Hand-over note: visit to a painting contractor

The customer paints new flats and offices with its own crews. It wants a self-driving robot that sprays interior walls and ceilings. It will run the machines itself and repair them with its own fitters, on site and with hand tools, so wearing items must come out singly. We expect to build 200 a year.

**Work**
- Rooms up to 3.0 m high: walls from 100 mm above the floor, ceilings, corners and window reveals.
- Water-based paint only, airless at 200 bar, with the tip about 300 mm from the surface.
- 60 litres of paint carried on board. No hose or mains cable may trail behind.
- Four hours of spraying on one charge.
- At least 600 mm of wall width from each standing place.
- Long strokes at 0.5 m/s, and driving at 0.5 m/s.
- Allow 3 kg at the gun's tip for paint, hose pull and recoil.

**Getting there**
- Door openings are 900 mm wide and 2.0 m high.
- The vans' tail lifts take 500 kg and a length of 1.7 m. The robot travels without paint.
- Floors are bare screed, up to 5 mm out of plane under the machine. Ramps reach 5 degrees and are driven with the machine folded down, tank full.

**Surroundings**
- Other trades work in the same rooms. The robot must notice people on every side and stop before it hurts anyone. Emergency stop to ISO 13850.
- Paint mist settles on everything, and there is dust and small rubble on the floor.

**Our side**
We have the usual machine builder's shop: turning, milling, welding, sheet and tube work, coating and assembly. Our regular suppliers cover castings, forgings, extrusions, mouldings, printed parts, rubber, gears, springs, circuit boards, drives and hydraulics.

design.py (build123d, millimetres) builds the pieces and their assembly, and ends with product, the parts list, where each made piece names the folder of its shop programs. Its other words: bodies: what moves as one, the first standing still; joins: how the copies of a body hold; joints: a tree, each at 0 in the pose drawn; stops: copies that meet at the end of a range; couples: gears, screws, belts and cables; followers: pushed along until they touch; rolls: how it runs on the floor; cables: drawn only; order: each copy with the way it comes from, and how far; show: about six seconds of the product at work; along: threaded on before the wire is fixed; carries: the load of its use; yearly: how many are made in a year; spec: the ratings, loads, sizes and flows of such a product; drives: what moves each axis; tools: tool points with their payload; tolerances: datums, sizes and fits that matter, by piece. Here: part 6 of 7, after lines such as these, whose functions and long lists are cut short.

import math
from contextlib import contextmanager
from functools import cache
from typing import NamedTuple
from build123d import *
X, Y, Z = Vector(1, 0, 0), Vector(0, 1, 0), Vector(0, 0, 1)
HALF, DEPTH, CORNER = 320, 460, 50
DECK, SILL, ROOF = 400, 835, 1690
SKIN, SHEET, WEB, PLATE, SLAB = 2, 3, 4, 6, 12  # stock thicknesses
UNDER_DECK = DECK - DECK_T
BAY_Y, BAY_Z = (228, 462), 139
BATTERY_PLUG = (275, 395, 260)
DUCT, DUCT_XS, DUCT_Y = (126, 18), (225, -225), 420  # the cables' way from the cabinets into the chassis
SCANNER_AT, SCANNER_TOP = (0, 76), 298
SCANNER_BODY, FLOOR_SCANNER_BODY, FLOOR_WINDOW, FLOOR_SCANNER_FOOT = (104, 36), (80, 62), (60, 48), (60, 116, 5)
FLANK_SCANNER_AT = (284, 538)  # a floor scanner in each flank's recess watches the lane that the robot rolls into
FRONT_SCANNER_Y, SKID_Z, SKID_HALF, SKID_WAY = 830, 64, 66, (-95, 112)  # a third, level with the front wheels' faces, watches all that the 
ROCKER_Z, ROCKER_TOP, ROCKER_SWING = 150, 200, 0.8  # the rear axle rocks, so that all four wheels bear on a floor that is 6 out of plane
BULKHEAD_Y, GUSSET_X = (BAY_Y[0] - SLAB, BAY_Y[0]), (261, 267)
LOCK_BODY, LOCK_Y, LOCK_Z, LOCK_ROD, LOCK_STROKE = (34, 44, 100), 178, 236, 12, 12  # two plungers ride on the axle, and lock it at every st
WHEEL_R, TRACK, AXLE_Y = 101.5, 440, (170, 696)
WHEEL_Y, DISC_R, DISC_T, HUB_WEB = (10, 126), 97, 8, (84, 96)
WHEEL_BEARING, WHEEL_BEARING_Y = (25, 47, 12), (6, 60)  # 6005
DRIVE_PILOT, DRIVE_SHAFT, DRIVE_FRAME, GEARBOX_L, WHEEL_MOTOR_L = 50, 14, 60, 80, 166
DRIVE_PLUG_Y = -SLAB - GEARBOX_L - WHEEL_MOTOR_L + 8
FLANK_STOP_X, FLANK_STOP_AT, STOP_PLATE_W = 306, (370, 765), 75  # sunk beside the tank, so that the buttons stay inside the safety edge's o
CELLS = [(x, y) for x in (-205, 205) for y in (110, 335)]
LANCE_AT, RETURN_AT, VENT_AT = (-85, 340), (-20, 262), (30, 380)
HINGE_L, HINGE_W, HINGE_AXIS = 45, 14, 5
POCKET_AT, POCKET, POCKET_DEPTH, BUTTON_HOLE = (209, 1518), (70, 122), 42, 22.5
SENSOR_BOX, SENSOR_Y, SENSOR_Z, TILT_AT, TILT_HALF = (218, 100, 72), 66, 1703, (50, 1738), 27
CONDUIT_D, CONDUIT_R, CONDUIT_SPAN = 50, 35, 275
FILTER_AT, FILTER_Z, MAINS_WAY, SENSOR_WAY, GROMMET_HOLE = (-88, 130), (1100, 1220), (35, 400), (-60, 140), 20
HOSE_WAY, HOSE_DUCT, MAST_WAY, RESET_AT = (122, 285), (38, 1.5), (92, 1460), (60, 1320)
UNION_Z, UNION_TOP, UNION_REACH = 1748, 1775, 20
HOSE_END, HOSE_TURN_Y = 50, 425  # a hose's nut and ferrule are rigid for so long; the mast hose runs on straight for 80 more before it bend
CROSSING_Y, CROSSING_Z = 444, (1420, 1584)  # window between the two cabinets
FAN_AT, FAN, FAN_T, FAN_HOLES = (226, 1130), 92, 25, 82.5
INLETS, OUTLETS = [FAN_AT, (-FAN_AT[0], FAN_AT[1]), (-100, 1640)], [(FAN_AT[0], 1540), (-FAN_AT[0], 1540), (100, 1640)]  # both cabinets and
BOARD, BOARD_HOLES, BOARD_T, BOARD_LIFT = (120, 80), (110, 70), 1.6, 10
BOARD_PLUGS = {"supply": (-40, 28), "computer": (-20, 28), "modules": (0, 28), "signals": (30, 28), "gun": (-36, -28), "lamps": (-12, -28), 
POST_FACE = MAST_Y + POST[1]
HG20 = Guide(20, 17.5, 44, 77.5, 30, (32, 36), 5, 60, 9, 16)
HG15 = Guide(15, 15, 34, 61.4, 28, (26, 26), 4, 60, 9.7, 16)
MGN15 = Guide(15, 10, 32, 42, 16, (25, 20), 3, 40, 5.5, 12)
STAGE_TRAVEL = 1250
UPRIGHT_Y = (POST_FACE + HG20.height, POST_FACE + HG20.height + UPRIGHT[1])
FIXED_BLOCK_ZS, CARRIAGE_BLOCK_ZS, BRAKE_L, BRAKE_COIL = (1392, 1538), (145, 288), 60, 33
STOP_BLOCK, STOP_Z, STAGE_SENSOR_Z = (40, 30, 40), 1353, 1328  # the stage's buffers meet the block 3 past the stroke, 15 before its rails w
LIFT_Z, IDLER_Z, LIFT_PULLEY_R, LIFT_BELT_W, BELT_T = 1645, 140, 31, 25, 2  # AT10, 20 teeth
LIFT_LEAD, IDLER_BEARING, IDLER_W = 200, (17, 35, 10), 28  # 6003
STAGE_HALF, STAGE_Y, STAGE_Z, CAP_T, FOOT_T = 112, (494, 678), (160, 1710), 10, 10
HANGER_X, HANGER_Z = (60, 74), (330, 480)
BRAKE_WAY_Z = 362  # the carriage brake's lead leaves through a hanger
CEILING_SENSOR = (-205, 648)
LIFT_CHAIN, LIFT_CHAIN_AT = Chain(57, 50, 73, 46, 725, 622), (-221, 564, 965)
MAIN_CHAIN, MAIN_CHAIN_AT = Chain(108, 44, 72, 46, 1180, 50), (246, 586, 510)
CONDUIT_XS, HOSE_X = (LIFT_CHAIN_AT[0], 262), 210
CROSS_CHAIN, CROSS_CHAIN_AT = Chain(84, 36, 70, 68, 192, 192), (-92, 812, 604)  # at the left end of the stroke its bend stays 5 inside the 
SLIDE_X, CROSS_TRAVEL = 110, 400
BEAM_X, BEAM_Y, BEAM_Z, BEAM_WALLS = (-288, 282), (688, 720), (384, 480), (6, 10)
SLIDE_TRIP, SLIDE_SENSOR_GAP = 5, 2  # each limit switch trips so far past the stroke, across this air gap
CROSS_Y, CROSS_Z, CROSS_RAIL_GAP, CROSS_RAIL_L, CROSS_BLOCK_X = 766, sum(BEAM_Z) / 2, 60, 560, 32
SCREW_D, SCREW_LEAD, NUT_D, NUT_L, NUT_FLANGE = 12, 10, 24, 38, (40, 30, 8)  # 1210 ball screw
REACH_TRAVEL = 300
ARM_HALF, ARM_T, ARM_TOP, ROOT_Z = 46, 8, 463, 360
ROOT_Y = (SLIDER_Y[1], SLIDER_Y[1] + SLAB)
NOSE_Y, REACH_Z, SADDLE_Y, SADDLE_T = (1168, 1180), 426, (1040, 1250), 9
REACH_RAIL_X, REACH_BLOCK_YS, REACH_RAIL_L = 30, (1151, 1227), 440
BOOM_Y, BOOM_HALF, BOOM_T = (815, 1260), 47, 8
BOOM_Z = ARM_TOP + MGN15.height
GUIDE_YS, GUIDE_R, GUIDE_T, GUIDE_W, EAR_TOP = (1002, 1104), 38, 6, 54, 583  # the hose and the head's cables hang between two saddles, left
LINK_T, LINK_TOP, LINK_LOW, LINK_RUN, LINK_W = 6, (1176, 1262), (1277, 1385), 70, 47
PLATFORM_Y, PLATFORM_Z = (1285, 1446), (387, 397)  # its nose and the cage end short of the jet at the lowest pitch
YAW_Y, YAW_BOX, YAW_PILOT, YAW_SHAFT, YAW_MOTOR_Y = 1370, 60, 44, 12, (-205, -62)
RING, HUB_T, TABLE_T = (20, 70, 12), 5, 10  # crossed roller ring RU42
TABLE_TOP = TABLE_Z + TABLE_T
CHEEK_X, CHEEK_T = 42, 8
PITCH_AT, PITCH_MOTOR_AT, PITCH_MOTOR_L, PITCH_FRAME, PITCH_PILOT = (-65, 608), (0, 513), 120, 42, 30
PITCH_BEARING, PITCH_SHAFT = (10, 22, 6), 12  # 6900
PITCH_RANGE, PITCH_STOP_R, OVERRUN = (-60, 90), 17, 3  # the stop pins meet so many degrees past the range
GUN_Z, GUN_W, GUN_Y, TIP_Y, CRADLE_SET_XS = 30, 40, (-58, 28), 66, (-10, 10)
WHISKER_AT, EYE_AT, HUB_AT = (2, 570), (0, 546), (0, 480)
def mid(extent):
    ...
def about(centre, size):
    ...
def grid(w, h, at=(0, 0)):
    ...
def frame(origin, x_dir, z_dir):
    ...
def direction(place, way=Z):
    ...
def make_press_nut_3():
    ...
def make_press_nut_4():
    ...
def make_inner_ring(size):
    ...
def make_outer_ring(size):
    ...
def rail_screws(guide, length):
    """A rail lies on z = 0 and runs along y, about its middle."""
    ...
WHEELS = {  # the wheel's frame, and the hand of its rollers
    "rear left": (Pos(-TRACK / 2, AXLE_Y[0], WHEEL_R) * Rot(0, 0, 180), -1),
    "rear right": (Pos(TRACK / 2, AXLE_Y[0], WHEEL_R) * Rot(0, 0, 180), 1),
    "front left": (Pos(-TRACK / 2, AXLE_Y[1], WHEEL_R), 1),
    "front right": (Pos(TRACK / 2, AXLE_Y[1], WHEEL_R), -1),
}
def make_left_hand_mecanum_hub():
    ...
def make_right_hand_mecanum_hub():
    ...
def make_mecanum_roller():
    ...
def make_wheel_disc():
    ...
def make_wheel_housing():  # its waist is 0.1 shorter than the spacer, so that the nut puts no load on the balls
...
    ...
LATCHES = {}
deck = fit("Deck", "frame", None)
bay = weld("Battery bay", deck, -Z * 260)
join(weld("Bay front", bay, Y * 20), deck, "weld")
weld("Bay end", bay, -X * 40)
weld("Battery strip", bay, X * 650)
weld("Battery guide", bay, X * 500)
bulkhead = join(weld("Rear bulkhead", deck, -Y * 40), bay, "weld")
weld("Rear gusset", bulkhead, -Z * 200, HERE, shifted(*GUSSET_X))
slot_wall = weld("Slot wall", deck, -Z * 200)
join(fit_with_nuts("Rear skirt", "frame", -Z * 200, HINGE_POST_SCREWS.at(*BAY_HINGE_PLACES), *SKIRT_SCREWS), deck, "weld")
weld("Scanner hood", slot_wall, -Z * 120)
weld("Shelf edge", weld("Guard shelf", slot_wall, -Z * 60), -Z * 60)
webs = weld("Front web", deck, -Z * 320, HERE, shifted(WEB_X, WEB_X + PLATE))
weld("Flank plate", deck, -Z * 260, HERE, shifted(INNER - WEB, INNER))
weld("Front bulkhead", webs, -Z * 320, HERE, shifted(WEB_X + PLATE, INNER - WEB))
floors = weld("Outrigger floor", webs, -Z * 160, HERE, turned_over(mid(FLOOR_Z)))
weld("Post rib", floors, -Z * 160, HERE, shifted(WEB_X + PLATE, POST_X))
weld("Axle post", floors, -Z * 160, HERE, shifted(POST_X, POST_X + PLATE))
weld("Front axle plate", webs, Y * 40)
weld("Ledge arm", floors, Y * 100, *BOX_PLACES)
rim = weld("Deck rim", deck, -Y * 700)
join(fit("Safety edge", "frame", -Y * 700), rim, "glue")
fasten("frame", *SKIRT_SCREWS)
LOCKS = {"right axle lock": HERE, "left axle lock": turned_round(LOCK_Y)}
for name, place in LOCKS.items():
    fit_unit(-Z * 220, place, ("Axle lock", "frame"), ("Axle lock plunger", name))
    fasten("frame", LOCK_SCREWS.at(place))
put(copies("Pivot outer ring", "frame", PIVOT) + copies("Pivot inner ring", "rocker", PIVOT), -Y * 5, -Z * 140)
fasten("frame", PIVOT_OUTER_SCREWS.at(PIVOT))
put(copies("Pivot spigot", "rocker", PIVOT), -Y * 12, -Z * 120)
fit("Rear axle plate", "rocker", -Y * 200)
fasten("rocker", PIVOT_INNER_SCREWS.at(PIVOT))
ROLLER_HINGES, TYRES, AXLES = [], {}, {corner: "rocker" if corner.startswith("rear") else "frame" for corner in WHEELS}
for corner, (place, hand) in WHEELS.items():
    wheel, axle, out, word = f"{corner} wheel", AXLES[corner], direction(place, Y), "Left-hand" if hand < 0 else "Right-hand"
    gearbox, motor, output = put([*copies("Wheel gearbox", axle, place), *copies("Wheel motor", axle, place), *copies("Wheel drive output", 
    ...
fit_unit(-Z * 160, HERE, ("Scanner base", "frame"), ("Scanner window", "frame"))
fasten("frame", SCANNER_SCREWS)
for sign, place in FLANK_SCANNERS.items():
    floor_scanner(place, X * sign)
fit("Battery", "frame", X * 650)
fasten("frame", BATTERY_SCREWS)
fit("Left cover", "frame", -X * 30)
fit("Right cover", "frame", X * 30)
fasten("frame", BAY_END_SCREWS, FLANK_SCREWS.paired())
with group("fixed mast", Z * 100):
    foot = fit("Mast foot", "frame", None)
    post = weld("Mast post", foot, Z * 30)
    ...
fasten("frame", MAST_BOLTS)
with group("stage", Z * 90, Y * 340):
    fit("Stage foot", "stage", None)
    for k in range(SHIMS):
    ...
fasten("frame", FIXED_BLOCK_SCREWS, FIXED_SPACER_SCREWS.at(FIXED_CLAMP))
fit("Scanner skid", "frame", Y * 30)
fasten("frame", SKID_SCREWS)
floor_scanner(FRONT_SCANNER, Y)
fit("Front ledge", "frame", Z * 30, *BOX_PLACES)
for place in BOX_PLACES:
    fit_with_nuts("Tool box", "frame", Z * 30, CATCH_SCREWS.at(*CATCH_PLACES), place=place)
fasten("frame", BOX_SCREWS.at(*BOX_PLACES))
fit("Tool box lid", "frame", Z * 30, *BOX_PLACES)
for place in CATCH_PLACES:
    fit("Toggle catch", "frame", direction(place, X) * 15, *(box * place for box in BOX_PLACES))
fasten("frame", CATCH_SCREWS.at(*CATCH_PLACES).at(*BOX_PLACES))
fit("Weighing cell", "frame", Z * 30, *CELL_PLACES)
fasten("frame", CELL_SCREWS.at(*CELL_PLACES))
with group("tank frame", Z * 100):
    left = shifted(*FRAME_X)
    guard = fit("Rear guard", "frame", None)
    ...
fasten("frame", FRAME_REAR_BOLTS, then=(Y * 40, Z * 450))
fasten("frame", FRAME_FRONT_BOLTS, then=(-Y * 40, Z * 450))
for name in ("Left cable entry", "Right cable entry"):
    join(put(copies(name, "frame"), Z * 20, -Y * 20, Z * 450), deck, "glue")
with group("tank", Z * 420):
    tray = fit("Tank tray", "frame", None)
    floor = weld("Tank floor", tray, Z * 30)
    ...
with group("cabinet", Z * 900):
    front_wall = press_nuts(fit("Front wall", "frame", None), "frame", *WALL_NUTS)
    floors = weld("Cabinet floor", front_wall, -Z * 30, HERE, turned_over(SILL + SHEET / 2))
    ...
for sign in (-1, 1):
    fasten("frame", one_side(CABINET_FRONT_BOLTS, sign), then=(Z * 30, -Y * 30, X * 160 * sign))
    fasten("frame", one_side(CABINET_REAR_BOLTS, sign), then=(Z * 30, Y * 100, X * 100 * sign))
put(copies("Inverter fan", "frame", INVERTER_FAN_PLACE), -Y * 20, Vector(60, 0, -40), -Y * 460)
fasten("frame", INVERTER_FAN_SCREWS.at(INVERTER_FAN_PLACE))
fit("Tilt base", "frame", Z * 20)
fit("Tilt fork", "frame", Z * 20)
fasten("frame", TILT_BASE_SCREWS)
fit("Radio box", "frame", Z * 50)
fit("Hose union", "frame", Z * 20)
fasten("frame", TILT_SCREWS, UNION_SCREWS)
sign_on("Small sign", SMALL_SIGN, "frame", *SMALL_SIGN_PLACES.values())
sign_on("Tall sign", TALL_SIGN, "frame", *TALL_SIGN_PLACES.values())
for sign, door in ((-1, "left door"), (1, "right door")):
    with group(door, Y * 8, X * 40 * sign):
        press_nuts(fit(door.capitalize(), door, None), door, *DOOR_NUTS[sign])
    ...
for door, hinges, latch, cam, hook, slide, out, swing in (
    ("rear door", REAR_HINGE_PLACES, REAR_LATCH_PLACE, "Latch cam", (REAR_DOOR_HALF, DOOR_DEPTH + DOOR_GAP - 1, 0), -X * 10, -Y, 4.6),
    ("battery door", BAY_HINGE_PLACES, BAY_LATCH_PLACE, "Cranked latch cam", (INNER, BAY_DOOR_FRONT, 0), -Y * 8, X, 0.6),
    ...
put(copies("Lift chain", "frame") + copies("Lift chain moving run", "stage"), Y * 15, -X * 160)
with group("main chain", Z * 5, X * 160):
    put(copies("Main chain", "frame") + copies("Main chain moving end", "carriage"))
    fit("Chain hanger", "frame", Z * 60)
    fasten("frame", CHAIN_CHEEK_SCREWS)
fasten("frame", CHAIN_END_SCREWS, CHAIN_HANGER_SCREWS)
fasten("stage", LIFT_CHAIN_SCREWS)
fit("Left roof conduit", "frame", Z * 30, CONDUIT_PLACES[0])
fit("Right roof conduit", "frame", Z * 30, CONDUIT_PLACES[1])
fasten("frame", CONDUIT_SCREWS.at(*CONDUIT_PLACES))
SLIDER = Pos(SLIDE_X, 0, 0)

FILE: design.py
with group("beam", Y * 40):
    fit("Cross beam", "carriage", None)
    fit("Tray post", "carriage", -Y * 20)
    fit("Left tray post", "carriage", -Y * 20)
    fit("Chain plate", "carriage", -Y * 20)
    fit("Slide sensor", "carriage", -Z * 20, *SLIDE_SENSORS)
    fasten("carriage", POST_SCREWS, CHAIN_PLATE_SCREWS, SLIDE_SENSOR_SCREWS.at(*SLIDE_SENSORS))
fasten("carriage", BEAM_SCREWS)
fasten("carriage", MAIN_CHAIN_SCREWS)
for k, rail in enumerate(CROSS_RAILS):
    names = guides("Cross rail", "Cross block", "carriage", "slider", [rail], [SLIDER * place for place in CROSS_BLOCKS[2 * k:2 * k + 2]], Y * 30)
    fasten("carriage", rail_screws(HG15, CROSS_RAIL_L).at(rail), aside={name: [260, 0, 0] for name in names})
with group("slider", Y * 60):
    fit("Slider", "slider", None, SLIDER)
    put(copies("Cross screw", "cross screw", frame((BEAM_X[0], CROSS_Y, CROSS_Z), -Z, X)) + copies("Cross nut", "slider", SLIDER * CROSS_NUT), -X * 300)
    fasten("slider", NUT_SCREWS.at(SLIDER * CROSS_NUT))
fasten("slider", SLIDER_SCREWS.at(SLIDER))
for hand, seat, mount, fixing, pins in zip(("Left", "Right"), CROSS_SEATS, (idle_bearing, fixed_bearing), (LEFT_END_SCREWS, RIGHT_END_SCREWS), (LEFT_END_DOWELS, RIGHT_END_DOWELS)):
    with group(f"{hand.lower()} end", direction(seat) * 50):
        plate = fit(f"{hand} end plate", "carriage", None)
        mount(seat, "cross screw", "carriage")
    fasten("carriage", fixing)
    dowel("carriage", pins, *plate)
lock_screw(CROSS_SEATS[1], "cross screw")
fit("Slide top cover", "carriage", Z * 20)
fasten("carriage", TOP_COVER_SCREWS)
put(copies("Slide motor", "carriage", CROSS_MOTOR) + copies("Slide motor shaft", "cross motor", CROSS_MOTOR), -X * 40, Z * 80)
fasten_on_washers("carriage", SERVO_SCREWS.at(CROSS_MOTOR))
ON_SHAFT = Pos(0, 0, PULLEY_Z)
CROSS_DRIVE = small_belt_drive("Slide belt", CROSS_BELT * ON_SHAFT * Pos(0, 0, BELT_Z), "carriage", X * 30, (14, "cross motor", CROSS_MOTOR * ON_SHAFT), (8, "cross screw", CROSS_SEATS[1] * ON_SHAFT * Rot(0, 0, 180)))
fit("Cross belt cover", "carriage", X * 50)
fit("Cover strip", "carriage", Y * 20)
fit_with_nuts("Chain tray", "carriage", Y * 20, CROSS_CHAIN_SCREWS, wall=SHEET)
fasten("carriage", BELT_COVER_SCREWS, STRIP_SCREWS, TRAY_RAIL_SCREWS)

# ---------------------------------------------------------------- arm
fit("Arm root", "slider", Y * 20, SLIDER)
fasten("slider", ROOT_SCREWS.at(SLIDER))
fit("Wave washer", "slider", Y * 15, SLIDER * REACH_SEATS[0])
fit("Arm side", "slider", X * 20, SLIDER)
fit("Arm side", "slider", -X * 20, SLIDER * shifted(ARM_HALF, ARM_OUT))
fasten("slider", ARM_SIDE_SCREWS.at(SLIDER))
with group("reach screw", Y * 400):  # it gets its idle bearing on the bench; the outer ring then slides into the root, against the wave washer
    spindle = put(copies("Reach screw", "reach screw", SLIDER * frame((0, ROOT_Y[1], REACH_Z), -Z, Y)) + copies("Reach nut", "boom", SLIDER * REACH_NUT))
    fit("Nut bracket", "boom", Y * 400, SLIDER)
    fasten("boom", NUT_SCREWS.at(SLIDER * REACH_NUT))
    press_bearing(608, SLIDER * REACH_SEATS[0], spindle[:1], "reach screw", "slider")
with group("arm nose", Y * 50):
    fit("Arm nose", "slider", None, SLIDER)
    fixed_bearing(SLIDER * REACH_SEATS[1], "reach screw", "slider")
fasten("slider", NOSE_SCREWS.at(SLIDER))
dowel("slider", NOSE_DOWELS.at(SLIDER), "Arm nose-1")
lock_screw(SLIDER * REACH_SEATS[1], "reach screw")
with group("boom", Z * 40):
    fit("Boom", "boom", None, SLIDER)
    for k, rail in enumerate(REACH_RAILS):
        names = guides("Reach rail", "Reach block", "boom", "slider", [SLIDER * rail], [SLIDER * place for place in REACH_BLOCKS[2 * k:2 * k + 2]], -Z * 20)
        fasten("boom", rail_screws(MGN15, REACH_RAIL_L).at(SLIDER * rail), aside={name: [0, 150, 0] for name in names})
    saddle = fit("Saddle", "slider", -Z * 20, SLIDER)
    join(fit("Reach buffer", "slider", -Z * 15, SLIDER), saddle, "glue")
    fasten("slider", REACH_BLOCK_SCREWS.at(SLIDER))
fasten("slider", SADDLE_SIDE_SCREWS.at(SLIDER))
fasten("boom", NUT_BRACKET_SCREWS.at(SLIDER))
fit("Screw cover", "slider", -X * 70, SLIDER)
fasten("slider", SCREW_COVER_SCREWS.mirrored().at(SLIDER))
put(copies("Slide motor", "slider", SLIDER * REACH_MOTOR) + copies("Slide motor shaft", "reach motor", SLIDER * REACH_MOTOR), -Y * 40, X * 80)
fasten_on_washers("slider", SERVO_SCREWS.at(SLIDER * REACH_MOTOR))
REACH_DRIVE = small_belt_drive("Slide belt", SLIDER * REACH_BELT * ON_SHAFT * Pos(0, 0, BELT_Z), "slider", Y * 30, (14, "reach motor", SLIDER * REACH_MOTOR * ON_SHAFT), (8, "reach screw", SLIDER * REACH_SEATS[1] * ON_SHAFT))
fit("Reach belt cover", "slider", Y * 40, SLIDER)
fasten("slider", REACH_COVER_SCREWS.at(SLIDER))
fit("Chain driver", "slider", -X * 20, SLIDER)
fasten("slider", DRIVER_SCREWS.at(SLIDER))
put(copies("Cross chain", "carriage") + copies("Cross chain end bracket", "slider", SLIDER), Z * 90)
fasten("carriage", CROSS_CHAIN_SCREWS)
fasten("slider", CHAIN_BRACKET_SCREWS.at(SLIDER))

# ---------------------------------------------------------------- head
HEAD = SLIDER * YAW
GUN_PLACE = HEAD * PITCH
ON_PITCH_SHAFT, ON_PITCH_MOTOR = frame((1 - CHEEK_X, *PITCH_AT), Y, X), PITCH_MOTOR * Pos(0, 0, CHEEK_T + 1) * Rot(0, 0, 180)

with group("platform", Y * 260):
    fit("Platform", "boom", None, SLIDER)
    fit_unit(-Z * 50, HEAD, ("Yaw gearbox", "boom"), ("Yaw motor", "boom"), ("Yaw drive output", "head"))
    fasten("boom", YAW_BOX_SCREWS.at(HEAD))
    fit_unit(Z * 30, HEAD, ("Yaw outer ring", "boom"), ("Yaw inner ring", "head"))
    fasten("boom", RING_SCREWS.at(HEAD), YAW_STOPS.at(HEAD))
    with group("sensor cage", -Z * 90):
        fit("Sensor cage", "boom", None, SLIDER)
        fit("Rangefinder", "boom", Z * 20, SLIDER * CAGE_EYE)
        fasten("boom", CAGE_EYE_SCREWS.at(SLIDER * CAGE_EYE))
    fasten("boom", CAGE_SCREWS.at(SLIDER))
    fit("Yaw hub", "head", Z * 30, HEAD)
    set_screw("head", 3, 10, HEAD * YAW_SET_SCREW)
    with group("yoke", Z * 20):
        fit("Left cheek", "head", None, HEAD)
        fit_unit(-X * 40, HEAD * PITCH_MOTOR, ("Pitch motor", "head"), ("Pitch drive output", "pitch motor"))
        fasten_on_washers("head", PITCH_MOTOR_SCREWS.at(HEAD * PITCH_MOTOR))
        fit("Pitch motor cover", "head", -X * 130, HEAD * PITCH_MOTOR)
        fasten("head", PITCH_COVER_SCREWS.at(HEAD * PITCH_MOTOR))
        PITCH_DRIVE = copies("Pulley 12", "pitch motor", HEAD * ON_PITCH_MOTOR) + copies("Pulley 12", "gun", HEAD * ON_PITCH_SHAFT)
        with group("pitch shaft", X * 40):  # both bearings are pressed on at the bench; their outer rings then slide into the cheeks
            shaft = fit("Pitch shaft", "gun", None, GUN_PLACE)
            press_bearing(6900, HEAD * PITCH_SEATS[1], shaft, "gun", "head")
            fit("Pitch key", "gun", Y * 10, GUN_PLACE)
            with group("cradle", -X * 80):
                dowel("gun", CRADLE_PIN.at(GUN_PLACE), *fit("Gun cradle", "gun", None, GUN_PLACE))
            for x in CRADLE_SET_XS:
                set_screw("gun", 5, 6, GUN_PLACE * frame((x, 0, -PITCH_SHAFT / 2 - 6), X, -Z))
            put(PITCH_DRIVE[1:], -X * 40)
            pulley_screw(PITCH_SHAFT, "gun", HEAD * ON_PITCH_SHAFT)
            press_bearing(6900, HEAD * PITCH_SEATS[0], shaft, "gun", "head")
            put(PITCH_DRIVE[:1], X * 40)
            PITCH_DRIVE += lay_belt("Pitch belt", "head", HEAD * frame((1 - CHEEK_X + BELT_Z, *PITCH_MOTOR_AT), PITCH_RUN.cross(X), X))
        pulley_screw(PITCH_SHAFT, "pitch motor", HEAD * ON_PITCH_MOTOR)
        with group("feed pipe", -X * 30):
            elbow = fit("Hose elbow", "head", None, HEAD)
            riser = join(fit("Riser pipe", "head", Z * 20, HEAD), elbow, "crimp")  # each pipe end is held by its fitting's ferrule and nut
            join(riser, put(copies("Swivel", "head", HEAD) + copies("Swivel elbow", "gun", GUN_PLACE), Z * 20), "crimp")
        fit("Whisker switch", "head", -X * 20, HEAD)
        fasten("head", SWIVEL_SCREWS.at(HEAD), ELBOW_SCREWS.at(HEAD), WHISKER_SCREWS.at(HEAD))
        with group("right cheek", X * 20):
            dowel("head", CHEEK_PINS.at(HEAD), *fit("Right cheek", "head", None, HEAD))
            fit("Rangefinder", "head", X * 20, HEAD * HEAD_EYE)
            fit("Head junction box", "head", X * 20, HEAD * HEAD_HUB)
            fasten("head", EYE_SCREWS.at(HEAD * HEAD_EYE, HEAD * HEAD_HUB))
        fit("Turntable", "head", -Z * 20, HEAD)
        fasten("head", CHEEK_SCREWS.at(HEAD))
    fasten("head", TABLE_SCREWS.at(HEAD), TABLE_STOP.at(HEAD))
    gun = fit_unit(Z * 30, GUN_PLACE, ("Spray gun", "gun"), ("Tip guard", "gun"), ("Spray tip", "gun"))
    fasten("gun", GUN_SCREWS.at(GUN_PLACE))
    join(fit("Loop pipe", "gun", Z * 20, GUN_PLACE) * 2, [gun[0], "Swivel elbow-1"], "crimp")  # compression fittings
    fit("Link plate", "boom", X * 20, SLIDER)
    fit("Link plate", "boom", -X * 20, SLIDER * shifted(BOOM_HALF, BOOM_HALF + LINK_T))
    fasten("boom", LINK_LOW_SCREWS.at(SLIDER))
fasten("boom", LINK_TOP_SCREWS.at(SLIDER))
for body, place in (("slider", DRIVER_GUIDE), ("boom", BOOM_GUIDE)):
    fit("Hose guide", body, Z * 20, SLIDER * place)
    fasten(body, GUIDE_SCREWS.at(SLIDER * place))


# ================================================================ axes
def xyz(vector):
    return [round(v, 4) + 0 for v in vector]


def joint(name, kind, on, at, axis, moves=None, **more):
    return {"name": name, "type": kind, "on": on, "moves": moves or name, "at": xyz(at.position if isinstance(at, Location) else at), "axis": xyz(axis), **more}


def door_joint(door, places, axis, angle):
    latches = {name: 90 for name, (on, pivot, cam) in LATCHES.items() if on == door}
    return joint(door, "hinge", "frame", places[0] * Pos(0, -HINGE_AXIS, 0), axis, range=[0, angle], after=latches, holds_by="hand")


JOINTS = [
    joint("rocker", "hinge", "frame", (0, mid(PIVOT_Y), ROCKER_Z), Y, range=[-ROCKER_SWING, ROCKER_SWING], holds_by="load"),
    *(joint(name, "slide", "frame", place * Pos(LOCK_X, LOCK_Y, LOCK_Z), Z, range=list(about(0, LOCK_STROKE))) for name, place in LOCKS.items()),
    *(joint(f"{corner} wheel", "hinge", AXLES[corner], place * Pos(0, mid(WHEEL_Y), 0), Y) for corner, (place, hand) in WHEELS.items()),
    joint("lift", "slide", "frame", (0, UPRIGHT_Y[0], FIXED_BLOCK_ZS[0]), Z, "stage", range=[0, STAGE_TRAVEL]),
    joint("lift pulley", "hinge", "stage", LIFT_PULLEY_PLACE, -X),
    joint("lift idler", "hinge", "stage", IDLER_PLACE, -X),
    joint("carriage", "slide", "stage", (0, UPRIGHT_Y[1], CARRIAGE_BLOCK_ZS[1]), Z, range=[0, STAGE_TRAVEL]),
    joint("cross slide", "slide", "carriage", (SLIDE_X, BEAM_Y[1], CROSS_Z), X, "slider", range=[-CROSS_TRAVEL / 2 - SLIDE_X, CROSS_TRAVEL / 2 - SLIDE_X]),
    joint("cross screw", "hinge", "carriage", CROSS_SEATS[1], X),
    joint("cross motor", "hinge", "carriage", CROSS_MOTOR, X),
    joint("reach", "slide", "slider", (SLIDE_X, mid(REACH_BLOCK_YS), BOOM_Z), Y, "boom", range=[0, REACH_TRAVEL]),
    joint("reach screw", "hinge", "slider", SLIDER * REACH_SEATS[1], Y),
    joint("reach motor", "hinge", "slider", SLIDER * REACH_MOTOR, Y),
    joint("gun yaw", "hinge", "boom", HEAD * Pos(0, 0, PLATFORM_Z[1] + RING[2] / 2), Z, "head", range=[-90, 90]),
    joint("gun pitch", "hinge", "head", GUN_PLACE, X, "gun", range=list(PITCH_RANGE)),
    joint("pitch motor", "hinge", "head", HEAD * PITCH_MOTOR, X),
    *(joint(name, "hinge", wheel, place, direction(place)) for name, wheel, place in ROLLER_HINGES),
    *(joint(name, "hinge", door, pivot, direction(pivot, -Y), range=[0, 90], holds_by="hand") for name, (door, pivot, cam) in LATCHES.items()),  # shut, the folded handle locks the spindle
    joint("drain cock", "hinge", "frame", COCK_PLACE, -Z, range=[0, 90], holds_by="hand"),
    door_joint("left door", HINGE_PLACES[-1], -Z, 141),
    door_joint("right door", HINGE_PLACES[1], Z, 121),
    door_joint("rear door", REAR_HINGE_PLACES, -Z, 160),
    door_joint("battery door", BAY_HINGE_PLACES, -Z, 160),
]

DOWELLED = [  # set true with their screws, and then reamed together for their pins
    *(["Stage upright", plate] for plate in ("Stage foot", "Stage head")),
    *(["Cross beam", f"{hand} end plate"] for hand in ("Left", "Right")),
    ["Arm side", "Arm nose"],
]
STOPS = [{"joint": "rocker", "at": sign * ROCKER_SWING, "between": ["Rear axle plate-1", f"Rear gusset-{k}"]} for k, sign in ((1, -1), (2, 1))]
FOLLOWERS = [{"joint": name, "between": [f"Axle lock plunger-{k}", "Rear axle plate-1"], "toward": -1} for k, name in enumerate(LOCKS, 1)]

# The belt's rear run is clamped to the mast and its front run to the carriage, so the gun rises twice as far as the stage.
COUPLES = [
    {"follows": "lift pulley", "drive": "lift", "ratio": 360 / LIFT_LEAD, "between": ["Lift pulley-1", "Belt clamp plate-1"], "belt": "Lift belt-1"},
    {"follows": "lift idler", "drive": "lift pulley", "between": ["Lift idler-1", "Lift pulley-1"], "belt": "Lift belt-1"},
    {"follows": "carriage", "drive": "lift pulley", "ratio": LIFT_LEAD / 360, "between": ["Belt clamp plate-2", "Lift pulley-1"], "belt": "Lift belt-1"},
    {"follows": "cross screw", "drive": "cross slide", "ratio": -360 / SCREW_LEAD, "between": ["Cross screw-1", "Cross nut-1"], "unit": True},
    {"follows": "cross motor", "drive": "cross screw", "between": CROSS_DRIVE[:2], "belt": CROSS_DRIVE[2]},
    {"follows": "reach screw", "drive": "reach", "ratio": -360 / SCREW_LEAD, "between": ["Reach screw-1", "Reach nut-1"], "unit": True},
    {"follows": "reach motor", "drive": "reach screw", "between": REACH_DRIVE[:2], "belt": REACH_DRIVE[2]},
    {"follows": "pitch motor", "drive": "gun pitch", "between": PITCH_DRIVE[:2], "belt": PITCH_DRIVE[2]},
]

# Peaks are the controller's limits, set by the wheel's key, the teeth of the lift and pitch belts, and the slides' fixed bearings.
# The base speeds up and slows down at 0.5 m/s2; the wheels' full torque is for sills and ramps, with the mast down.
DRIVES = [
    *({"joint": f"{corner} wheel", "by": [f"Wheel gearbox-{k}", f"Wheel drive output-{k}"], "rated": 40, "peak": 64, "speed": 282, "brake": True} for k, corner in enumerate(WHEELS, 1)),
    {"joint": "lift", "by": ["Lift gearbox-1", "Lift drive output-1"], "rated": 1700, "peak": 1840, "speed": 250, "brake": True},
    {"joint": "cross slide", "by": ["Slide motor-1", "Slide motor shaft-1"], "rated": 300, "peak": 600, "speed": 300},
    {"joint": "reach", "by": ["Slide motor-2", "Slide motor shaft-2"], "rated": 300, "peak": 600, "speed": 200},
    {"joint": "gun yaw", "by": ["Yaw gearbox-1", "Yaw drive output-1"], "rated": 10, "peak": 25, "speed": 90},
    {"joint": "gun pitch", "by": ["Pitch motor-1", "Pitch drive output-1"], "rated": 5, "peak": 6, "speed": 90, "brake": True},
]

SHOW = [
    {"light": True, "seconds": 0.2},
    {"move": {"reach": 200, "cross slide": -SLIDE_X, "gun pitch": -30}, "seconds": 1},
    {"move": {"lift": 750, "gun pitch": 0}, "seconds": 3, "steady": True},
    {"move": {"roll": 400, "lift": 1000, "cross slide": -300, "gun yaw": 60, "gun pitch": 75}, "seconds": 1.2},
    {"move": {"lift": 600, "cross slide": 0, "reach": 100, "gun yaw": -30, "gun pitch": 0}, "seconds": 1.6},
]


# ================================================================ cables and hoses
CABLES = []  # their ties and clips aren't drawn
POWER, MOTOR, SIGNAL, BUS_LINE, HOSE = "black rubber", "#303030 rubber", "#606060 rubber", "#2f8f46 rubber", "#1a1a1a rubber"
CHAIN_CABLE, BRAIDED_HOSE, EARTH = "#a8a8a8 rubber", "#bcbcbc rubber", "#9ac224 rubber"
BEND, LAYER = 4.2, 8  # a bend's radius, in diameters; the second layer in the main chain
SAG_Z, BOW_X, BOW_TOP = 295, 160, 545  # the centre of the arm's hanging loop; the corner of the head's bow
BOW_Z = 498.5  # all lines meet the head at this level, above the boom and under the gun's swing
LANES = {  # diameter, level in the cross chain, place on the saddles
    "hose": (13, 22, -19.5), "gun": (5, 10.5, -9), "pitch": (7, 3, -1.5), "signals": (6, -6, 6.5), "yaw": (7, -15, 14.5), "range": (4, -21.5, 22),
}


def cable(d, finish, *way):
    """A cable along corners; a body's name holds for the points after it, and a fourth number is that corner's radius. Corners after "free" only aim a loose span."""
    body, corners, through = "frame", [], []
    for item in way:
        if isinstance(item, str):
            body = item
        else:
            corners.append((body, Vector(*tuple(item)[:3]), (*item, BEND * d)[3]))
    runs = [(b[1] - a[1]).normalized() for a, b in zip(corners, corners[1:])]
    for k, (body, point, radius) in enumerate(corners):
        before, after = runs[max(k - 1, 0)], runs[min(k, len(runs) - 1)]
        reach = radius * math.tan(math.radians(before.get_angle(after)) / 2)
        for stop, heading in ((point - before * reach, before), (point + after * reach, after)):
            if body != "free" and (not through or (stop - Vector(through[-1][1])).length > 1):
                through.append([body, [round(v, 1) for v in stop], xyz(heading)])
    CABLES.append({"d": d, "finish": finish, "through": through})


def socket(name, k, copy=0):
    size, places = {**DEVICES, **CLIPPED, "Inverter": (INVERTER, [INVERTER_PLACE])}[name]
    return (places[copy] * Pos(size.socket(k))).position


def board_plug(name):
    return (BOARD_PLACE * Pos(*BOARD_PLUGS[name], BOARD_LIFT + BOARD_T + 10)).position


def lane(point, x):
    """From a socket straight out to a lane between the devices and the door."""
    return point, Vector(math.copysign(x, point.X), point.Y, point.Z)


def window(sign, x, k):
    """The k-th way through the window between the cabinets, seen from one side; they lie in two rows."""
    return Vector(sign * x, CROSSING_Y - 6 + 11 * (k % 2), CROSSING_Z[0] + 12 + 14 * (k // 2))


def patch(d, finish, a, b, x, crossing=None):
    ends = [window(math.copysign(1, end.X), x, crossing) for end in (a, b)] if crossing is not None else []
    cable(d, finish, *lane(a, x), *ends, *lane(b, x)[::-1])


def duct(name):
    """Down from a cabinet, between the tank and its frame, and through the deck."""
    x, y, d = DECK_WAYS[name]
    return (x, y, SILL + 100), (x, y, UNDER_DECK - 70)


def chain_way(x, chain, at, bend_body, end_body, layer=0):
    """Over the roof, down the fixed run and round the bend; a second layer lies so far inside that bend."""
    radius = chain.radius - layer
    y, low = about(at[1], 2 * radius), at[2] - radius
    return (x, y[0], ROOF + CONDUIT_R + 1 + layer, CONDUIT_R + 1 + layer), bend_body, (x, y[0], low, radius), (x, y[1], low, radius), end_body


def conduit_way(k, offset, layer=0):
    x, y, _ = CONDUIT_PLACES[k].position
    return (x + offset, y - layer, ROOF - 70), (x + offset, y - layer, ROOF + CONDUIT_R + 1 + layer, CONDUIT_R + layer)


def to_carriage(k, layer=0):
    """The k-th cable of the ribbon in the main chain, as far as its moving end."""
    offset = 7.2 * (k - 2)
    return *conduit_way(1, offset, layer), *chain_way(CONDUIT_XS[1] + offset, MAIN_CHAIN, MAIN_CHAIN_AT, "stage", "carriage", layer)


def to_slider(x, level, layer=0):
    """From the main chain round the cross chain, at one level in it, to its moving end."""
    z, y, bend = CROSS_CHAIN_AT[2] + level, about(CROSS_CHAIN_AT[1], 2 * CROSS_CHAIN.radius), CROSS_CHAIN_AT[0] - CROSS_CHAIN.radius
    start = MAIN_CHAIN_AT[1] + MAIN_CHAIN.radius - layer
    return (x, start, z), (140, y[0], z), (bend, y[0], z, CROSS_CHAIN.radius), (bend, y[1], z, CROSS_CHAIN.radius), "slider", (CROSS_CHAIN_END, y[1], z)


def to_boom(name, x, layer=0):
    """On from the cross chain: back over the driver's saddle, down through the loop that pays out the reach, and up over the boom's saddle."""
    d, level, offset = LANES[name]
    rear, fore = on(SLIDER * DRIVER_GUIDE, -GUIDE_R - d / 2, offset, GUIDE_T + d / 2), on(SLIDER * BOOM_GUIDE, -GUIDE_R - d / 2, -offset, GUIDE_T + d / 2)
    y, horn, sag = CROSS_CHAIN_AT[1] + CROSS_CHAIN.radius, GUIDE_R + d / 2, (fore.Y - rear.Y) / 2
    turn = (rear.Y - y) / 2
    return (*to_slider(x, level, layer), (CROSS_CHAIN_END + turn + 2, y, CROSS_CHAIN_AT[2] + level, turn), (CROSS_CHAIN_END + turn + 2, rear.Y, rear.Z, turn), (*rear, horn), (rear.X, rear.Y, SAG_Z - sag, sag),
            "boom", (fore.X, fore.Y, SAG_Z - sag, sag), (*fore, horn), (SLIDE_X, fore.Y, fore.Z))


def to_head(name, x, back, layer=0):
    """On from the boom in a loose bow, which is long enough for every yaw; it meets the head so far to the right, behind the cheek."""
    *way, last = to_boom(name, x, layer)
    wider = LANES[name][2] - LANES["hose"][2]
    out = SLIDE_X + BOW_X + 1.4 * wider
    return (*way, last, (out, last[1], BOW_TOP, 42 + 1.2 * wider), "free", (out - 30, last[1] + 100, BOW_TOP), on(HEAD, back, -130, BOW_Z), "head", on(HEAD, back, -91, BOW_Z))


def to_platform(name, x, out, down, layer=0):
    """On from the boom's saddle along its right edge, above the reach motor, and down ahead of this."""
    *way, last = to_boom(name, x, layer)
    return (*way, (SLIDE_X + 50, *last[1:]), (SLIDE_X + out, last[1], BOOM_Z - 4, 22), (SLIDE_X + out, down, BOOM_Z - 4))


def on(place, *point):
    return (place * Pos(*point)).position


# Supply rails and who hangs on them:
#   48 V, 100 A: battery plus > main fuse > isolator > contactor > right bus terminal; minus goes straight to it. Single cores, 25 mm2.
#     Right terminal, a fuse for each branch: left terminal (40 A, two cores of 16 mm2), inverter (80 A slow, two cores of 16 mm2),
#     right wheel drives (10 A each) and the four head drives (13 A in all), each on its own cable of 2 x 1.5 mm2.
#     Left terminal: left wheel drives (2 x 1.5 mm2), lift drive (20 A, 2 x 4 mm2).
#   48 V, 15 A: from ahead of the contactor > converter fuse > converter, and precharge unit > behind the contactor.
#     The unit fills the 35 mF of drives and inverter through 22 ohm (2.4 A, 3 s); the contactor closes only on its ready signal, at 90%.
#     Only their bleeders draw meanwhile (0.1 A, so the bus reaches 96%): the drives' logic runs on 24 V, and the inverter is enabled afterwards.
#   230 V, 13 A: inverter > pump motor (6.5 A), with its earth as the third core. The battery gives 26 A for it, and 76 A for under a second
#     at worst when it starts against full pressure (3.3 kW). The inverter is earthed to a stud of its own, the rear door to another.
#     The output board enables it, and the pump's own transducer holds the pressure. The hose's braid earths the gun.
#   24 V, 14 A: converter > output board and logic fuse block, all live ahead of the contactor.
#     Board (3.9 A, fused at 7 A) > computer, coupler and network switch. Lamps, fans, pump enable and gun solenoid have a 2 A fuse of their own.
#     First fuse of the block (3.3 A) > safety relay, which feeds the four scanners, the contactor's coil, the rail brakes and both axle locks.
#     Second fuse (3.8 A) > all nine drives in a row, for their logic, encoders and motor brakes; a stop leaves them and EtherCAT running.
#   Each servo drive has one hybrid cable to its motor, with the phases, the encoder and, on wheels, lift and pitch, the brake.
#   EtherCAT: computer > coupler > all nine drives in a row. Safe torque off has its own lead from the safety relay, in the same row.
#   Three stop buttons in series, and the four scanners > safety relay. At once it opens both wires of the gun's own cable, so that its spring
#     shuts it, locks the rear axle, and has the drives ramp down (stop category 1); after 1 s it takes their torque, drops the contactor, and all brakes fall in.
#     The safety edge takes the torque and drops axle locks and brakes with no delay (stop category 0).
#     The scanners' fields reach 500 past the outline and the arm, for a run-on of 300 from 0.5 m/s. In doorways and beside walls they shrink to 100,
#     and the wheel drives then hold a safely limited 0.1 m/s, from which the edge stops the robot in 10 of its 16 mm (60 ms, then 1.5 m/s2).
#     It drops the rail brakes at once if the lift drive reports a sudden loss of load. It starts again only on the reset button,
#     and only if the contactor's mirror contact shows it open.
#   Coupler inputs: weighing cells, ceiling sensor, the limit switches of stage and slide, the platform's rangefinder, and the head's junction box with the whisker and the other rangefinder.
#   Network switch: computer, radio box (fed over the same cable) and the four scanners, by whose ranges the robot finds its place in the room.
for name, end in (("plus", socket("Main fuse", 0)), ("minus", socket("Bus terminal", 0) + Y * 11)):
    x, (_, y, z) = DECK_WAYS[name][0], BATTERY_PLUG
    cable(10, POWER, (x, y, z), (x, y, 285), (x, DUCT_Y, 340), (x, DUCT_Y, 880), *lane(end, x)[::-1])
patch(6, POWER, socket("Bus terminal", 4) + Y * 11, socket("Converter", 0) - Y * 12, 256)
studs = [(on(place, 0, 0, 12), on(place, 0, 0, 45)) for place in EARTH_PLACES]
cable(4, EARTH, *studs[0], on(INVERTER_PLACE, INVERTER.width / 2 + 18, 40, 45), on(INVERTER_PLACE, INVERTER.width / 2, 40, 45))
cable(4, EARTH, *studs[1], studs[1][1] + Y * 60, studs[2][0] + Y * 116, "rear door", studs[2][0])
for x, end, out in ((-12, socket("Main fuse", 1), 266), (12, socket("Contactor", 2), 284)):
    pole = on(POCKET_PLACES[1], x, 0, -40)
    cable(10, POWER, pole, (pole.X, 126, pole.Z), (pole.X, 126, 1330), (out, 126, 1150), *lane(end, out)[::-1])
patch(10, POWER, socket("Contactor", 0), socket("Bus terminal", 0), 280)
patch(6, POWER, socket("Contactor", 2) + Y * 12, socket("Converter fuse", 0), 262)
patch(6, POWER, socket("Converter fuse", 1) + Y * 3, socket("Converter", 0), 262)
patch(4, POWER, socket("Converter fuse", 1) - Y * 3, socket("Precharge unit", 2), 250)
patch(4, POWER, socket("Precharge unit", 0), socket("Contactor", 0) - Y * 12, 256)
for k, pole in enumerate((-Y * 8, Y * 8)):
    patch(8, POWER, socket("Bus terminal", 1) + pole, socket("Bus terminal", 5, 1) + pole, 256, crossing=k)
    inlet = socket("Inverter", 2) + pole.Y * X
    cable(8, POWER, *lane(socket("Bus terminal", 2) + pole, 268), window(1, 268, 12 + k), window(1, inlet.X, 12 + k), inlet + Z * 50, inlet)
cable(8, POWER, socket("Inverter", 0), socket("Inverter", 0) + Z * 40, (*MAINS_WAY, socket("Inverter", 0).Z + 40), PUMP_PLUG)
for k, (corner, (wheel, hand)) in enumerate(WHEELS.items()):
    sign, plug = math.copysign(1, wheel.position.X), on(wheel, 0, DRIVE_PLUG_Y, DRIVE_FRAME / 2 + 6)
    patch(8, POWER, socket("Bus terminal", 3 + k // 2, sign < 0), socket("Wheel servo drive", 1, k), 279)
    cable(8, MOTOR, *lane(socket("Wheel servo drive", 0, k), 288), (288 * sign, DUCT_Y - 8 * (1 - k // 2), 1100), *duct(corner), AXLES[corner], (*tuple(plug)[:2], plug.Z + 30), plug)
patch(10, POWER, socket("Bus terminal", 2, 1), socket("Lift servo drive", 0), 287)
for k in range(4):
    patch(8, POWER, socket("Bus terminal", 5 + k // 2) + Y * (8 - 16 * (k % 2)), socket("Head servo drive", 0, k), 278)
patch(6, POWER, socket("Converter", 1), board_plug("supply"), 252, crossing=2)
patch(6, POWER, board_plug("computer"), socket("Computer", 0), 262)
patch(6, POWER, board_plug("modules"), socket("Input coupler", 0), 256)
patch(6, POWER, socket("Converter", 1) + Y * 12, socket("Logic fuse block", 0), 258)
patch(5, POWER, socket("Logic fuse block", 1), socket("Safety relay", 0), 270, crossing=19)
patch(6, SIGNAL, board_plug("signals"), socket("Input coupler", 1), 270)
patch(5, POWER, socket("Input coupler", 0) - Y * 20, socket("Network switch", 0) + Y * 8, 256)
patch(5, BUS_LINE, socket("Computer", 3), socket("Network switch", 1), 276)
patch(5, BUS_LINE, socket("Computer", 2), socket("Input coupler", 2), 282)
patch(5, SIGNAL, socket("Input coupler", 3) - Y * 15, socket("Safety relay", 2) + Y * 9, 268)
DRIVE_ROW = [("Lift servo drive", 0), *(("Wheel servo drive", k) for k in (2, 0, 3, 1)), *(("Head servo drive", k) for k in range(4))]
for source, finish, rows, x, way in ((socket("Input coupler", 3) + Y * 10, BUS_LINE, (2, 2), 272, 5), (socket("Safety relay", 2), SIGNAL, (3, 1), 278, 3)):
    ports = [socket(name, rows[not name.startswith("Wheel")], k) for name, k in DRIVE_ROW]
    for start, end in zip([source, *(port - Y * 5 for port in ports)], ports):
        patch(5, finish, start, end + Y * 5, x, crossing=way if start.X * end.X < 0 else None)
ports = [socket(name, 4, k) for name, k in reversed(DRIVE_ROW)]
for start, end in zip([socket("Logic fuse block", 2), *(port + Y * 5 for port in ports)], ports):
    patch(5, POWER, start, end - Y * 5, 264, crossing=20 if start.X * end.X < 0 else None)
patch(5, SIGNAL, socket("Safety relay", 1) + Y * 8, socket("Contactor", 1), 284, crossing=6)
patch(5, SIGNAL, socket("Safety relay", 1) - Y * 8, socket("Precharge unit", 1), 284, crossing=7)
cable(5, SIGNAL, on(POCKET_PLACES[0], 0, 12, -40), on(POCKET_PLACES[0], 0, 12, -65), (-278, 107, POCKET_AT[1] + 12), *lane(socket("Safety relay", 3), 278)[::-1])


def stop_lead(sign, k):
    """The k-th lead of a flank's stop button: up beside the tank, over its edge and into the cabinet."""
    out, x, level = sign * (FLANK_STOP_X - 20), sign * 250, SILL - 15 - 5 * k
    start, y = FLANK_STOP_AT[0] - 4 + 8 * k, DUCT_Y - 3 + 6 * k
    return (out, start, FLANK_STOP_AT[1] + 10), (out, start, level), (x, start, level), (x, y, level), (x, y, SILL + 100)


cable(4, SIGNAL, on(POCKET_PLACES[0], 0, -12, -40), on(POCKET_PLACES[0], 0, -12, -65), (-274, 107, POCKET_AT[1] - 12), (-274, 385, 1150), *stop_lead(-1, 0)[::-1])
cable(4, SIGNAL, *stop_lead(-1, 1), (-266, 390, 1150), window(-1, 266, 16) + Z * 7, window(1, 266, 16) + Z * 7, (266, 390, 1150), *stop_lead(1, 0)[::-1])
cable(4, SIGNAL, on(RESET_PLACE, 0, 0, -40), on(RESET_PLACE, 0, 0, -65), (-262, 120, RESET_AT[1] + 40), *lane(socket("Safety relay", 3) - Y * 9, 262)[::-1])
cable(5, SIGNAL, *lane(board_plug("pump"), 250), window(-1, 250, 14), window(-1, 90, 14), socket("Inverter", 1) + Z * 64, socket("Inverter", 1))
cable(5, BUS_LINE, *lane(socket("Network switch", 5), 260), window(-1, 260, 16), window(1, SENSOR_WAY[0], 16), (*SENSOR_WAY, window(1, 0, 16).Z), (*SENSOR_WAY, SENSOR_Z))
for sign, lamp in zip((-1, 1), LAMP_PLACES):
    stem, fan = on(lamp, 0, 0, -14), Vector(sign * (FAN_AT[0] + FAN / 2 - 8), DEPTH - SKIN - 25, FAN_AT[1] + FAN / 2 - 8)
    across = [[window(s, 250, k) for s in (-1, 1) if sign > 0] for k in (8, 9)]
    cable(4, SIGNAL, *lane(board_plug("lamps") + Y * sign * 2, 250), *across[0], stem - Z * 110, stem)
    cable(4, SIGNAL, *lane(board_plug("fans") + Y * sign * 2, 250), *across[1], *([fan + Vector(0, -30, 90)] if sign > 0 else []), fan - Y * 30, fan)
fan = Vector(INLETS[2][0] + FAN / 2 - 8, window(1, 0, 18).Y, INLETS[2][1] - FAN / 2)
cable(4, SIGNAL, *lane(board_plug("fans"), 249), window(-1, 249, 18), window(1, fan.X, 18), fan)
under = BAY_Z - 14


def under_bay(x):
    """Down in front of the rocking axle, and forward under the battery bay."""
    return (x, 199, ROCKER_TOP + 10), (x, 199, under), (x, 250, under)

for k, (kind, finish, end) in enumerate((("field", SIGNAL, socket("Safety relay", 4)), ("data", BUS_LINE, socket("Network switch", 3)))):
    step, flank, level = 8 * k, FLANK_SCANNER_AT[0] - FLOOR_SCANNER_BODY[0] / 2, BAY_Z + 19 + 6 * k
    (x, z), ahead = SKID_WAY, FRONT_SCANNER_Y - 8 * k
    ways = {
        "rear": ((-28 - step, SCANNER_AT[1] + SCANNER_BODY[0] / 2, ROCKER_TOP + 10), (-28 - step, AXLE_Y[0] - 15, ROCKER_TOP + 10), *under_bay(-98 + step), (DECK_WAYS[f"rear {kind}"][0], DUCT_Y - 50, under)),
        "front": ((-FLOOR_SCANNER_BODY[0] / 2, ahead, z), (x - 4 + step, ahead, z), (x - 4 + step, BAY_Y[1] + 50 - step, z), (DECK_WAYS[f"front {kind}"][0], BAY_Y[1] + 5 - step, z)),
        "left": ((-flank, FLANK_SCANNER_AT[1], level), (30 - flank, FLANK_SCANNER_AT[1], level), (DECK_WAYS[f"left {kind}"][0], BAY_Y[1] + 15, level)),
        "right": ((flank, FLANK_SCANNER_AT[1], level), (180, FLANK_SCANNER_AT[1], level), (180, BAY_Y[1] - 16, level), (-110, BAY_Y[1] - 16, level + 40)),
    }
    for n, (name, way) in enumerate(ways.items()):
        top, (x, y, _) = duct(f"{name} {kind}")
        cable(5, finish, *way, (x, y, way[-1][2]), top, (-288, 380, 1150), *lane(end + Y * (7 * n - 10.5), 288)[::-1])
crown, inner = LOCK_Z + LOCK_BODY[2], LOCK_BODY[0] - GUSSET_X[0]
cable(5, SIGNAL, (LOCK_X, LOCK_Y, crown), (LOCK_X, LOCK_Y, crown + 30), (-LOCK_X, LOCK_Y, crown + 30), (-LOCK_X, LOCK_Y, crown))
top, (x, y, _) = duct("locks")
cable(5, SIGNAL, (inner, LOCK_Y + 14, crown - 50), (-108, 199, crown - 50), *under_bay(-108), (x, y - 55, under), (x, y, under), top, (-280, 390, 1150), *lane(socket("Safety relay", 1), 280)[::-1])
top, (x, y, z) = duct("edge")
cable(4, SIGNAL, EDGE_LEAD, (x - 50, y, EDGE_LEAD[2]), (x - 40, y, z + 20), (x, y, z + 20), top, (-282, 370, 1150), *lane(socket("Safety relay", 4), 282)[::-1])
cell_z, riser = DECK + 14, (CELLS[1][0] + 22, DUCT_Y, DECK + 32)
for a, b, aside, skin in ((3, 2, 0, 37), (2, 0, 12, 35), (0, 1, 0, 37)):
    start, end = (Vector(*CELLS[k], cell_z) + Y * aside for k in (a, b))
    cable(5, SIGNAL, start + (end - start).normalized() * skin, end - (end - start).normalized() * skin)
cable(5, SIGNAL, (riser[0], CELLS[1][1] + 30, riser[2]), riser, (*riser[:2], SILL + 100), (-284, 400, 1100), *lane(socket("Input coupler", 4), 284)[::-1])

coil, (x, z) = on(FIXED_BRAKE, HG20.block_w / 2 + 22, 0, HG20.height - 1), MAST_WAY
cable(4, SIGNAL, (coil.X, coil.Y, z + 2.5), window(1, coil.X, 4) + Z * 2.5, window(-1, 262, 4) + Z * 2.5, *lane(socket("Safety relay", 2) - Y * 9, 262)[::-1])
cable(4, SIGNAL, (20, POST_FACE + 4.5, STAGE_SENSOR_Z), (x, POST_FACE + 4.5, STAGE_SENSOR_Z), (x, 498, STOP_Z + 20), (x, 498, z - 2.5), window(1, x, 4) - Z * 2.5, window(-1, 256, 4) - Z * 2.5,
      *lane(socket("Input coupler", 5) + Y * 16, 256)[::-1])
cable(10, MOTOR, *lane(socket("Lift servo drive", 3), 287), (-287, 300, 1560), *conduit_way(0, -10), *chain_way(LIFT_PLUG[0], LIFT_CHAIN, LIFT_CHAIN_AT, "frame", "stage"), LIFT_PLUG)
cable(5, SIGNAL, *lane(socket("Input coupler", 5), 256), *conduit_way(0, 10), *chain_way(CONDUIT_XS[0] + 10, LIFT_CHAIN, LIFT_CHAIN_AT, "frame", "stage"),
      (CONDUIT_XS[0] + 10, LIFT_PLUG[1], LIFT_Z - 30), (*CEILING_SENSOR, LIFT_Z + 20), (*CEILING_SENSOR, STAGE_Z[1] - 22))

ribbon = [CONDUIT_XS[1] + 7.2 * (k - 2) for k in range(5)]
cross_plug, reach_plug, pitch_plug = on(CROSS_MOTOR, SERVO_PLUG), on(SLIDER * REACH_MOTOR, SERVO_PLUG), on(HEAD * PITCH_MOTOR, PITCH_PLUG)
yaw_plug, hose_end, hub = on(HEAD, 20, mid(YAW_MOTOR_Y), YAW_MOTOR_Z), on(HEAD, *HOSE_PORT), HEAD * HEAD_HUB
head_drive = [(a, b, b + Z * 55) for a, b in (lane(socket("Head servo drive", 3, k), 277) for k in range(4))]
cable(7, MOTOR, *head_drive[0], *to_carriage(4), (ribbon[4], MAIN_CHAIN_AT[1] + MAIN_CHAIN.radius, cross_plug.Z + 35), cross_plug + Z * 35, cross_plug)
exit_y, exit_z = CROSS_CHAIN_AT[1] + CROSS_CHAIN.radius, CROSS_CHAIN_AT[2] - 28
cable(7, MOTOR, *head_drive[1], *to_carriage(0), *to_slider(ribbon[0], -28), (reach_plug.X, exit_y, exit_z), (reach_plug.X, exit_y + 65, exit_z), (reach_plug.X, exit_y + 65, reach_plug.Z - 40), reach_plug - Z * 40, reach_plug)
cable(7, CHAIN_CABLE, *head_drive[2], *to_carriage(1), *to_platform("yaw", ribbon[1], 84, yaw_plug.Y), yaw_plug + X * 64, yaw_plug)
cable(7, CHAIN_CABLE, *head_drive[3], *to_carriage(3), *to_head("pitch", ribbon[3], 61), (*on(HEAD, 61, -42, BOW_Z), 22), on(HEAD, -5, -42, BOW_Z), on(HEAD, -55, -69, BOW_Z + 4), (*(pitch_plug - Y * 48), 22), pitch_plug)
cable(6, CHAIN_CABLE, *lane(socket("Input coupler", 6), 264), window(-1, 264, 10), window(1, 264, 10), *to_carriage(2), *to_head("signals", ribbon[2], 70), on(HEAD, 70, -76, BOW_Z), on(hub, -48, 0, 13), on(hub, -32, 0, 13))
eye = on(SLIDER * CAGE_EYE, 10, 0, 24)
cable(4, CHAIN_CABLE, *lane(socket("Input coupler", 6) - Y * 16, 272), window(-1, 272, 21), window(1, 272, 21), *to_carriage(0, LAYER), *to_platform("range", ribbon[0], 93, yaw_plug.Y + 10, LAYER),
      (SLIDE_X + 93, yaw_plug.Y + 10, eye.Z), (SLIDE_X + 70, eye.Y, eye.Z), eye)
patch(5, SIGNAL, board_plug("gun"), socket("Safety relay", 5) - Y * 8, 268)
cable(5, CHAIN_CABLE, *lane(socket("Safety relay", 5) + Y * 8, 270), window(-1, 270, 11), window(1, 270, 11), *to_carriage(3, LAYER), *to_head("gun", ribbon[3], 52, LAYER),
      (*on(HEAD, 52, -60, BOW_Z), 18), on(HEAD, 68, -60, 545), "free", on(HEAD, 92, -70, 600), on(GUN_PLACE, 95, -32, GUN_Z), "gun", on(GUN_PLACE, 60, -32, GUN_Z), on(GUN_PLACE, GUN_W / 2, -32, GUN_Z))
rise, coil, sensors = MAIN_CHAIN_AT[1] + MAIN_CHAIN.radius - LAYER, on(CARRIAGE_BRAKE, HG20.block_w / 2 + 18, -BRAKE_L / 2, 8), [on(place, 0, ROOT_Y[0] - SLIDE_SENSOR_GAP - 28, ROOT_Z + 9) for place in SLIDE_SENSORS]
down = [((ribbon[k], rise, 585 + 6 * k), (180 - 6 * k, BEAM_Y[0] - 12, 585 + 6 * k), (180 - 6 * k, BEAM_Y[0] - 12, z)) for k, z in ((1, sensors[0].Z), (2, BRAKE_WAY_Z))]
cable(4, SIGNAL, *lane(socket("Input coupler", 6) + Y * 16, 256), window(-1, 256, 17), window(1, 256, 17), *to_carriage(1, LAYER), *down[0], sensors[0] - Y * 40 + X * 4, sensors[0] + X * 4)
cable(4, SIGNAL, "carriage", sensors[0] - X * 4, sensors[0] - X * 4 - Y * 25, sensors[1] - Y * 25, sensors[1])
cable(4, SIGNAL, *lane(socket("Safety relay", 3) + Y * 9, 264), window(-1, 264, 15), window(1, 264, 15), *to_carriage(2, LAYER), *down[1], (140, BEAM_Y[1] - 6, BRAKE_WAY_Z), (mid(HANGER_X), BEAM_Y[1] - 6, BRAKE_WAY_Z),
      (mid(HANGER_X), coil.Y, BRAKE_WAY_Z), (coil.X, coil.Y, BRAKE_WAY_Z - 30), coil)
port = [(on(hub, x, y, 20), on(hub, x, y, 40)) for x, y in grid(14, 30)]
cable(4, CHAIN_CABLE, "head", *port[1], on(hub, -55, 40, 40), on(HEAD * HEAD_EYE, 0, -55, 14), on(HEAD * HEAD_EYE, 0, -22, 14))
cable(4, CHAIN_CABLE, "head", *port[2], on(HEAD, 84, 46, TABLE_TOP + 16), on(HEAD, -75, 44, TABLE_TOP + 16), on(HEAD, -75, 42, WHISKER_AT[1]), on(HEAD, -75, WHISKER_AT[0] + 12, WHISKER_AT[1]))

# Paint: tank > lance > suction hose > pump > filter > hose > roof union > mast hose > elbow > riser > swivel > loop > gun; the prime hose leads back.
cable(24, HOSE, (*LANCE_AT, TANK_TOP + 25), (*LANCE_AT, PUMP_INLET[2]), Vector(PUMP_INLET) + Y * 85, PUMP_INLET)
cable(10, HOSE, (*FILTER_AT, FILTER_Z[0]), (*FILTER_AT, 950), (*RETURN_AT, 920), (*RETURN_AT, TANK_TOP + 25))
cable(13, BRAIDED_HOSE, (FILTER_AT[0], FILTER_AT[1] + 25, MANIFOLD_Z), (FILTER_AT[0], HOSE_WAY[1], MANIFOLD_Z), (*HOSE_WAY, MANIFOLD_Z), (*HOSE_WAY, ROOF - 6))
# The mast hose wears a textile burst sleeve. When the main chain swings out, its bend over the pin opens, far from its end.
cable(13, BRAIDED_HOSE, Vector(*HOSE_WAY, UNION_Z) + UNION_WAY * UNION_REACH, (HOSE_X, HOSE_TURN_Y, UNION_Z), (HOSE_X, CHAIN_PIN_Y, UNION_Z), *chain_way(HOSE_X, MAIN_CHAIN, MAIN_CHAIN_AT, "stage", "carriage")[1:],
      *to_head("hose", HOSE_X, 39), (*on(HEAD, 39, -71.7, BOW_Z), 39), (*(hose_end + X * (HOSE_END + 39)), 39), hose_end)


if __name__ == "__main__":
    assembly = Compound(children=[
        *[place * make_deck() for place in PLACES["Deck"]],  # Deck
        *[place * make_battery_bay() for place in PLACES["Battery bay"]],  # Battery bay
        *[place * make_bay_front() for place in PLACES["Bay front"]],  # Bay front
        *[place * make_bay_end() for place in PLACES["Bay end"]],  # Bay end
        *[place * make_battery_strip() for place in PLACES["Battery strip"]],  # Battery strip
        *[place * make_battery_guide() for place in PLACES["Battery guide"]],  # Battery guide
        *[place * make_rear_bulkhead() for place in PLACES["Rear bulkhead"]],  # Rear bulkhead
        *[place * make_rear_gusset() for place in PLACES["Rear gusset"]],  # Rear gusset
        *[place * make_slot_wall() for place in PLACES["Slot wall"]],  # Slot wall
        *[place * make_rear_skirt() for place in PLACES["Rear skirt"]],  # Rear skirt
        *[place * make_press_nut_3() for place in PLACES["Knurled press nut M3"]],  # Knurled press nut M3
        *[place * make_press_nut_4() for place in PLACES["Knurled press nut M4"]],  # Knurled press nut M4
        *[place * make_scanner_hood() for place in PLACES["Scanner hood"]],  # Scanner hood
        *[place * make_guard_shelf() for place in PLACES["Guard shelf"]],  # Guard shelf
        *[place * make_shelf_edge() for place in PLACES["Shelf edge"]],  # Shelf edge
        *[place * make_front_web() for place in PLACES["Front web"]],  # Front web
        *[place * make_flank_plate() for place in PLACES["Flank plate"]],  # Flank plate
        *[place * make_front_bulkhead() for place in PLACES["Front bulkhead"]],  # Front bulkhead
        *[place * make_outrigger_floor() for place in PLACES["Outrigger floor"]],  # Outrigger floor
        *[place * make_post_rib() for place in PLACES["Post rib"]],  # Post rib
        *[place * make_axle_post() for place in PLACES["Axle post"]],  # Axle post
        *[place * make_front_axle_plate() for place in PLACES["Front axle plate"]],  # Front axle plate
        *[place * make_ledge_arm() for place in PLACES["Ledge arm"]],  # Ledge arm
        *[place * make_deck_rim() for place in PLACES["Deck rim"]],  # Deck rim
        *[place * make_safety_edge() for place in PLACES["Safety edge"]],  # Safety edge
        *[place * make_pivot_outer_ring() for place in PLACES["Pivot outer ring"]],  # Pivot outer ring
        *[place * make_pivot_inner_ring() for place in PLACES["Pivot inner ring"]],  # Pivot inner ring
        *[place * make_pivot_spigot() for place in PLACES["Pivot spigot"]],  # Pivot spigot
        *[place * make_rear_axle_plate() for place in PLACES["Rear axle plate"]],  # Rear axle plate
        *[place * make_wheel_gearbox() for place in PLACES["Wheel gearbox"]],  # Wheel gearbox
        *[place * make_wheel_motor() for place in PLACES["Wheel motor"]],  # Wheel motor
        *[place * make_wheel_drive_output() for place in PLACES["Wheel drive output"]],  # Wheel drive output
        *[place * make_wheel_housing() for place in PLACES["Wheel housing"]],  # Wheel housing
        *[place * make_inner_ring(WHEEL_BEARING) for place in PLACES["Bearing 6005 inner ring"]],  # Bearing 6005 inner ring
        *[place * make_outer_ring(WHEEL_BEARING) for place in PLACES["Bearing 6005 outer ring"]],  # Bearing 6005 outer ring
        *[place * make_wheel_shaft() for place in PLACES["Wheel shaft"]],  # Wheel shaft
        *[place * make_wheel_spacer() for place in PLACES["Wheel spacer"]],  # Wheel spacer
        *[place * make_wheel_washer() for place in PLACES["Wheel washer"]],  # Wheel washer
        *[place * make_wheel_lock_nut() for place in PLACES["Wheel lock nut"]],  # Wheel lock nut
        *[place * make_mudguard() for place in PLACES["Mudguard"]],  # Mudguard
        *[place * make_mudguard_lug() for place in PLACES["Mudguard lug"]],  # Mudguard lug
        *[place * make_mecanum_roller() for place in PLACES["Left-hand Mecanum roller"]],  # Left-hand Mecanum roller
        *[place * make_left_hand_mecanum_hub() for place in PLACES["Left-hand Mecanum hub"]],  # Left-hand Mecanum hub
        *[place * make_wheel_disc() for place in PLACES["Wheel disc"]],  # Wheel disc
        *[place * make_mecanum_roller() for place in PLACES["Right-hand Mecanum roller"]],  # Right-hand Mecanum roller
        *[place * make_right_hand_mecanum_hub() for place in PLACES["Right-hand Mecanum hub"]],  # Right-hand Mecanum hub
        *[place * make_scanner_base() for place in PLACES["Scanner base"]],  # Scanner base
        *[place * make_scanner_window() for place in PLACES["Scanner window"]],  # Scanner window
        *[place * make_floor_scanner_base() for place in PLACES["Floor scanner base"]],  # Floor scanner base
        *[place * make_floor_scanner_window() for place in PLACES["Floor scanner window"]],  # Floor scanner window
        *[place * make_scanner_skid() for place in PLACES["Scanner skid"]],  # Scanner skid
        *[place * make_axle_lock() for place in PLACES["Axle lock"]],  # Axle lock
        *[place * make_axle_lock_plunger() for place in PLACES["Axle lock plunger"]],  # Axle lock plunger
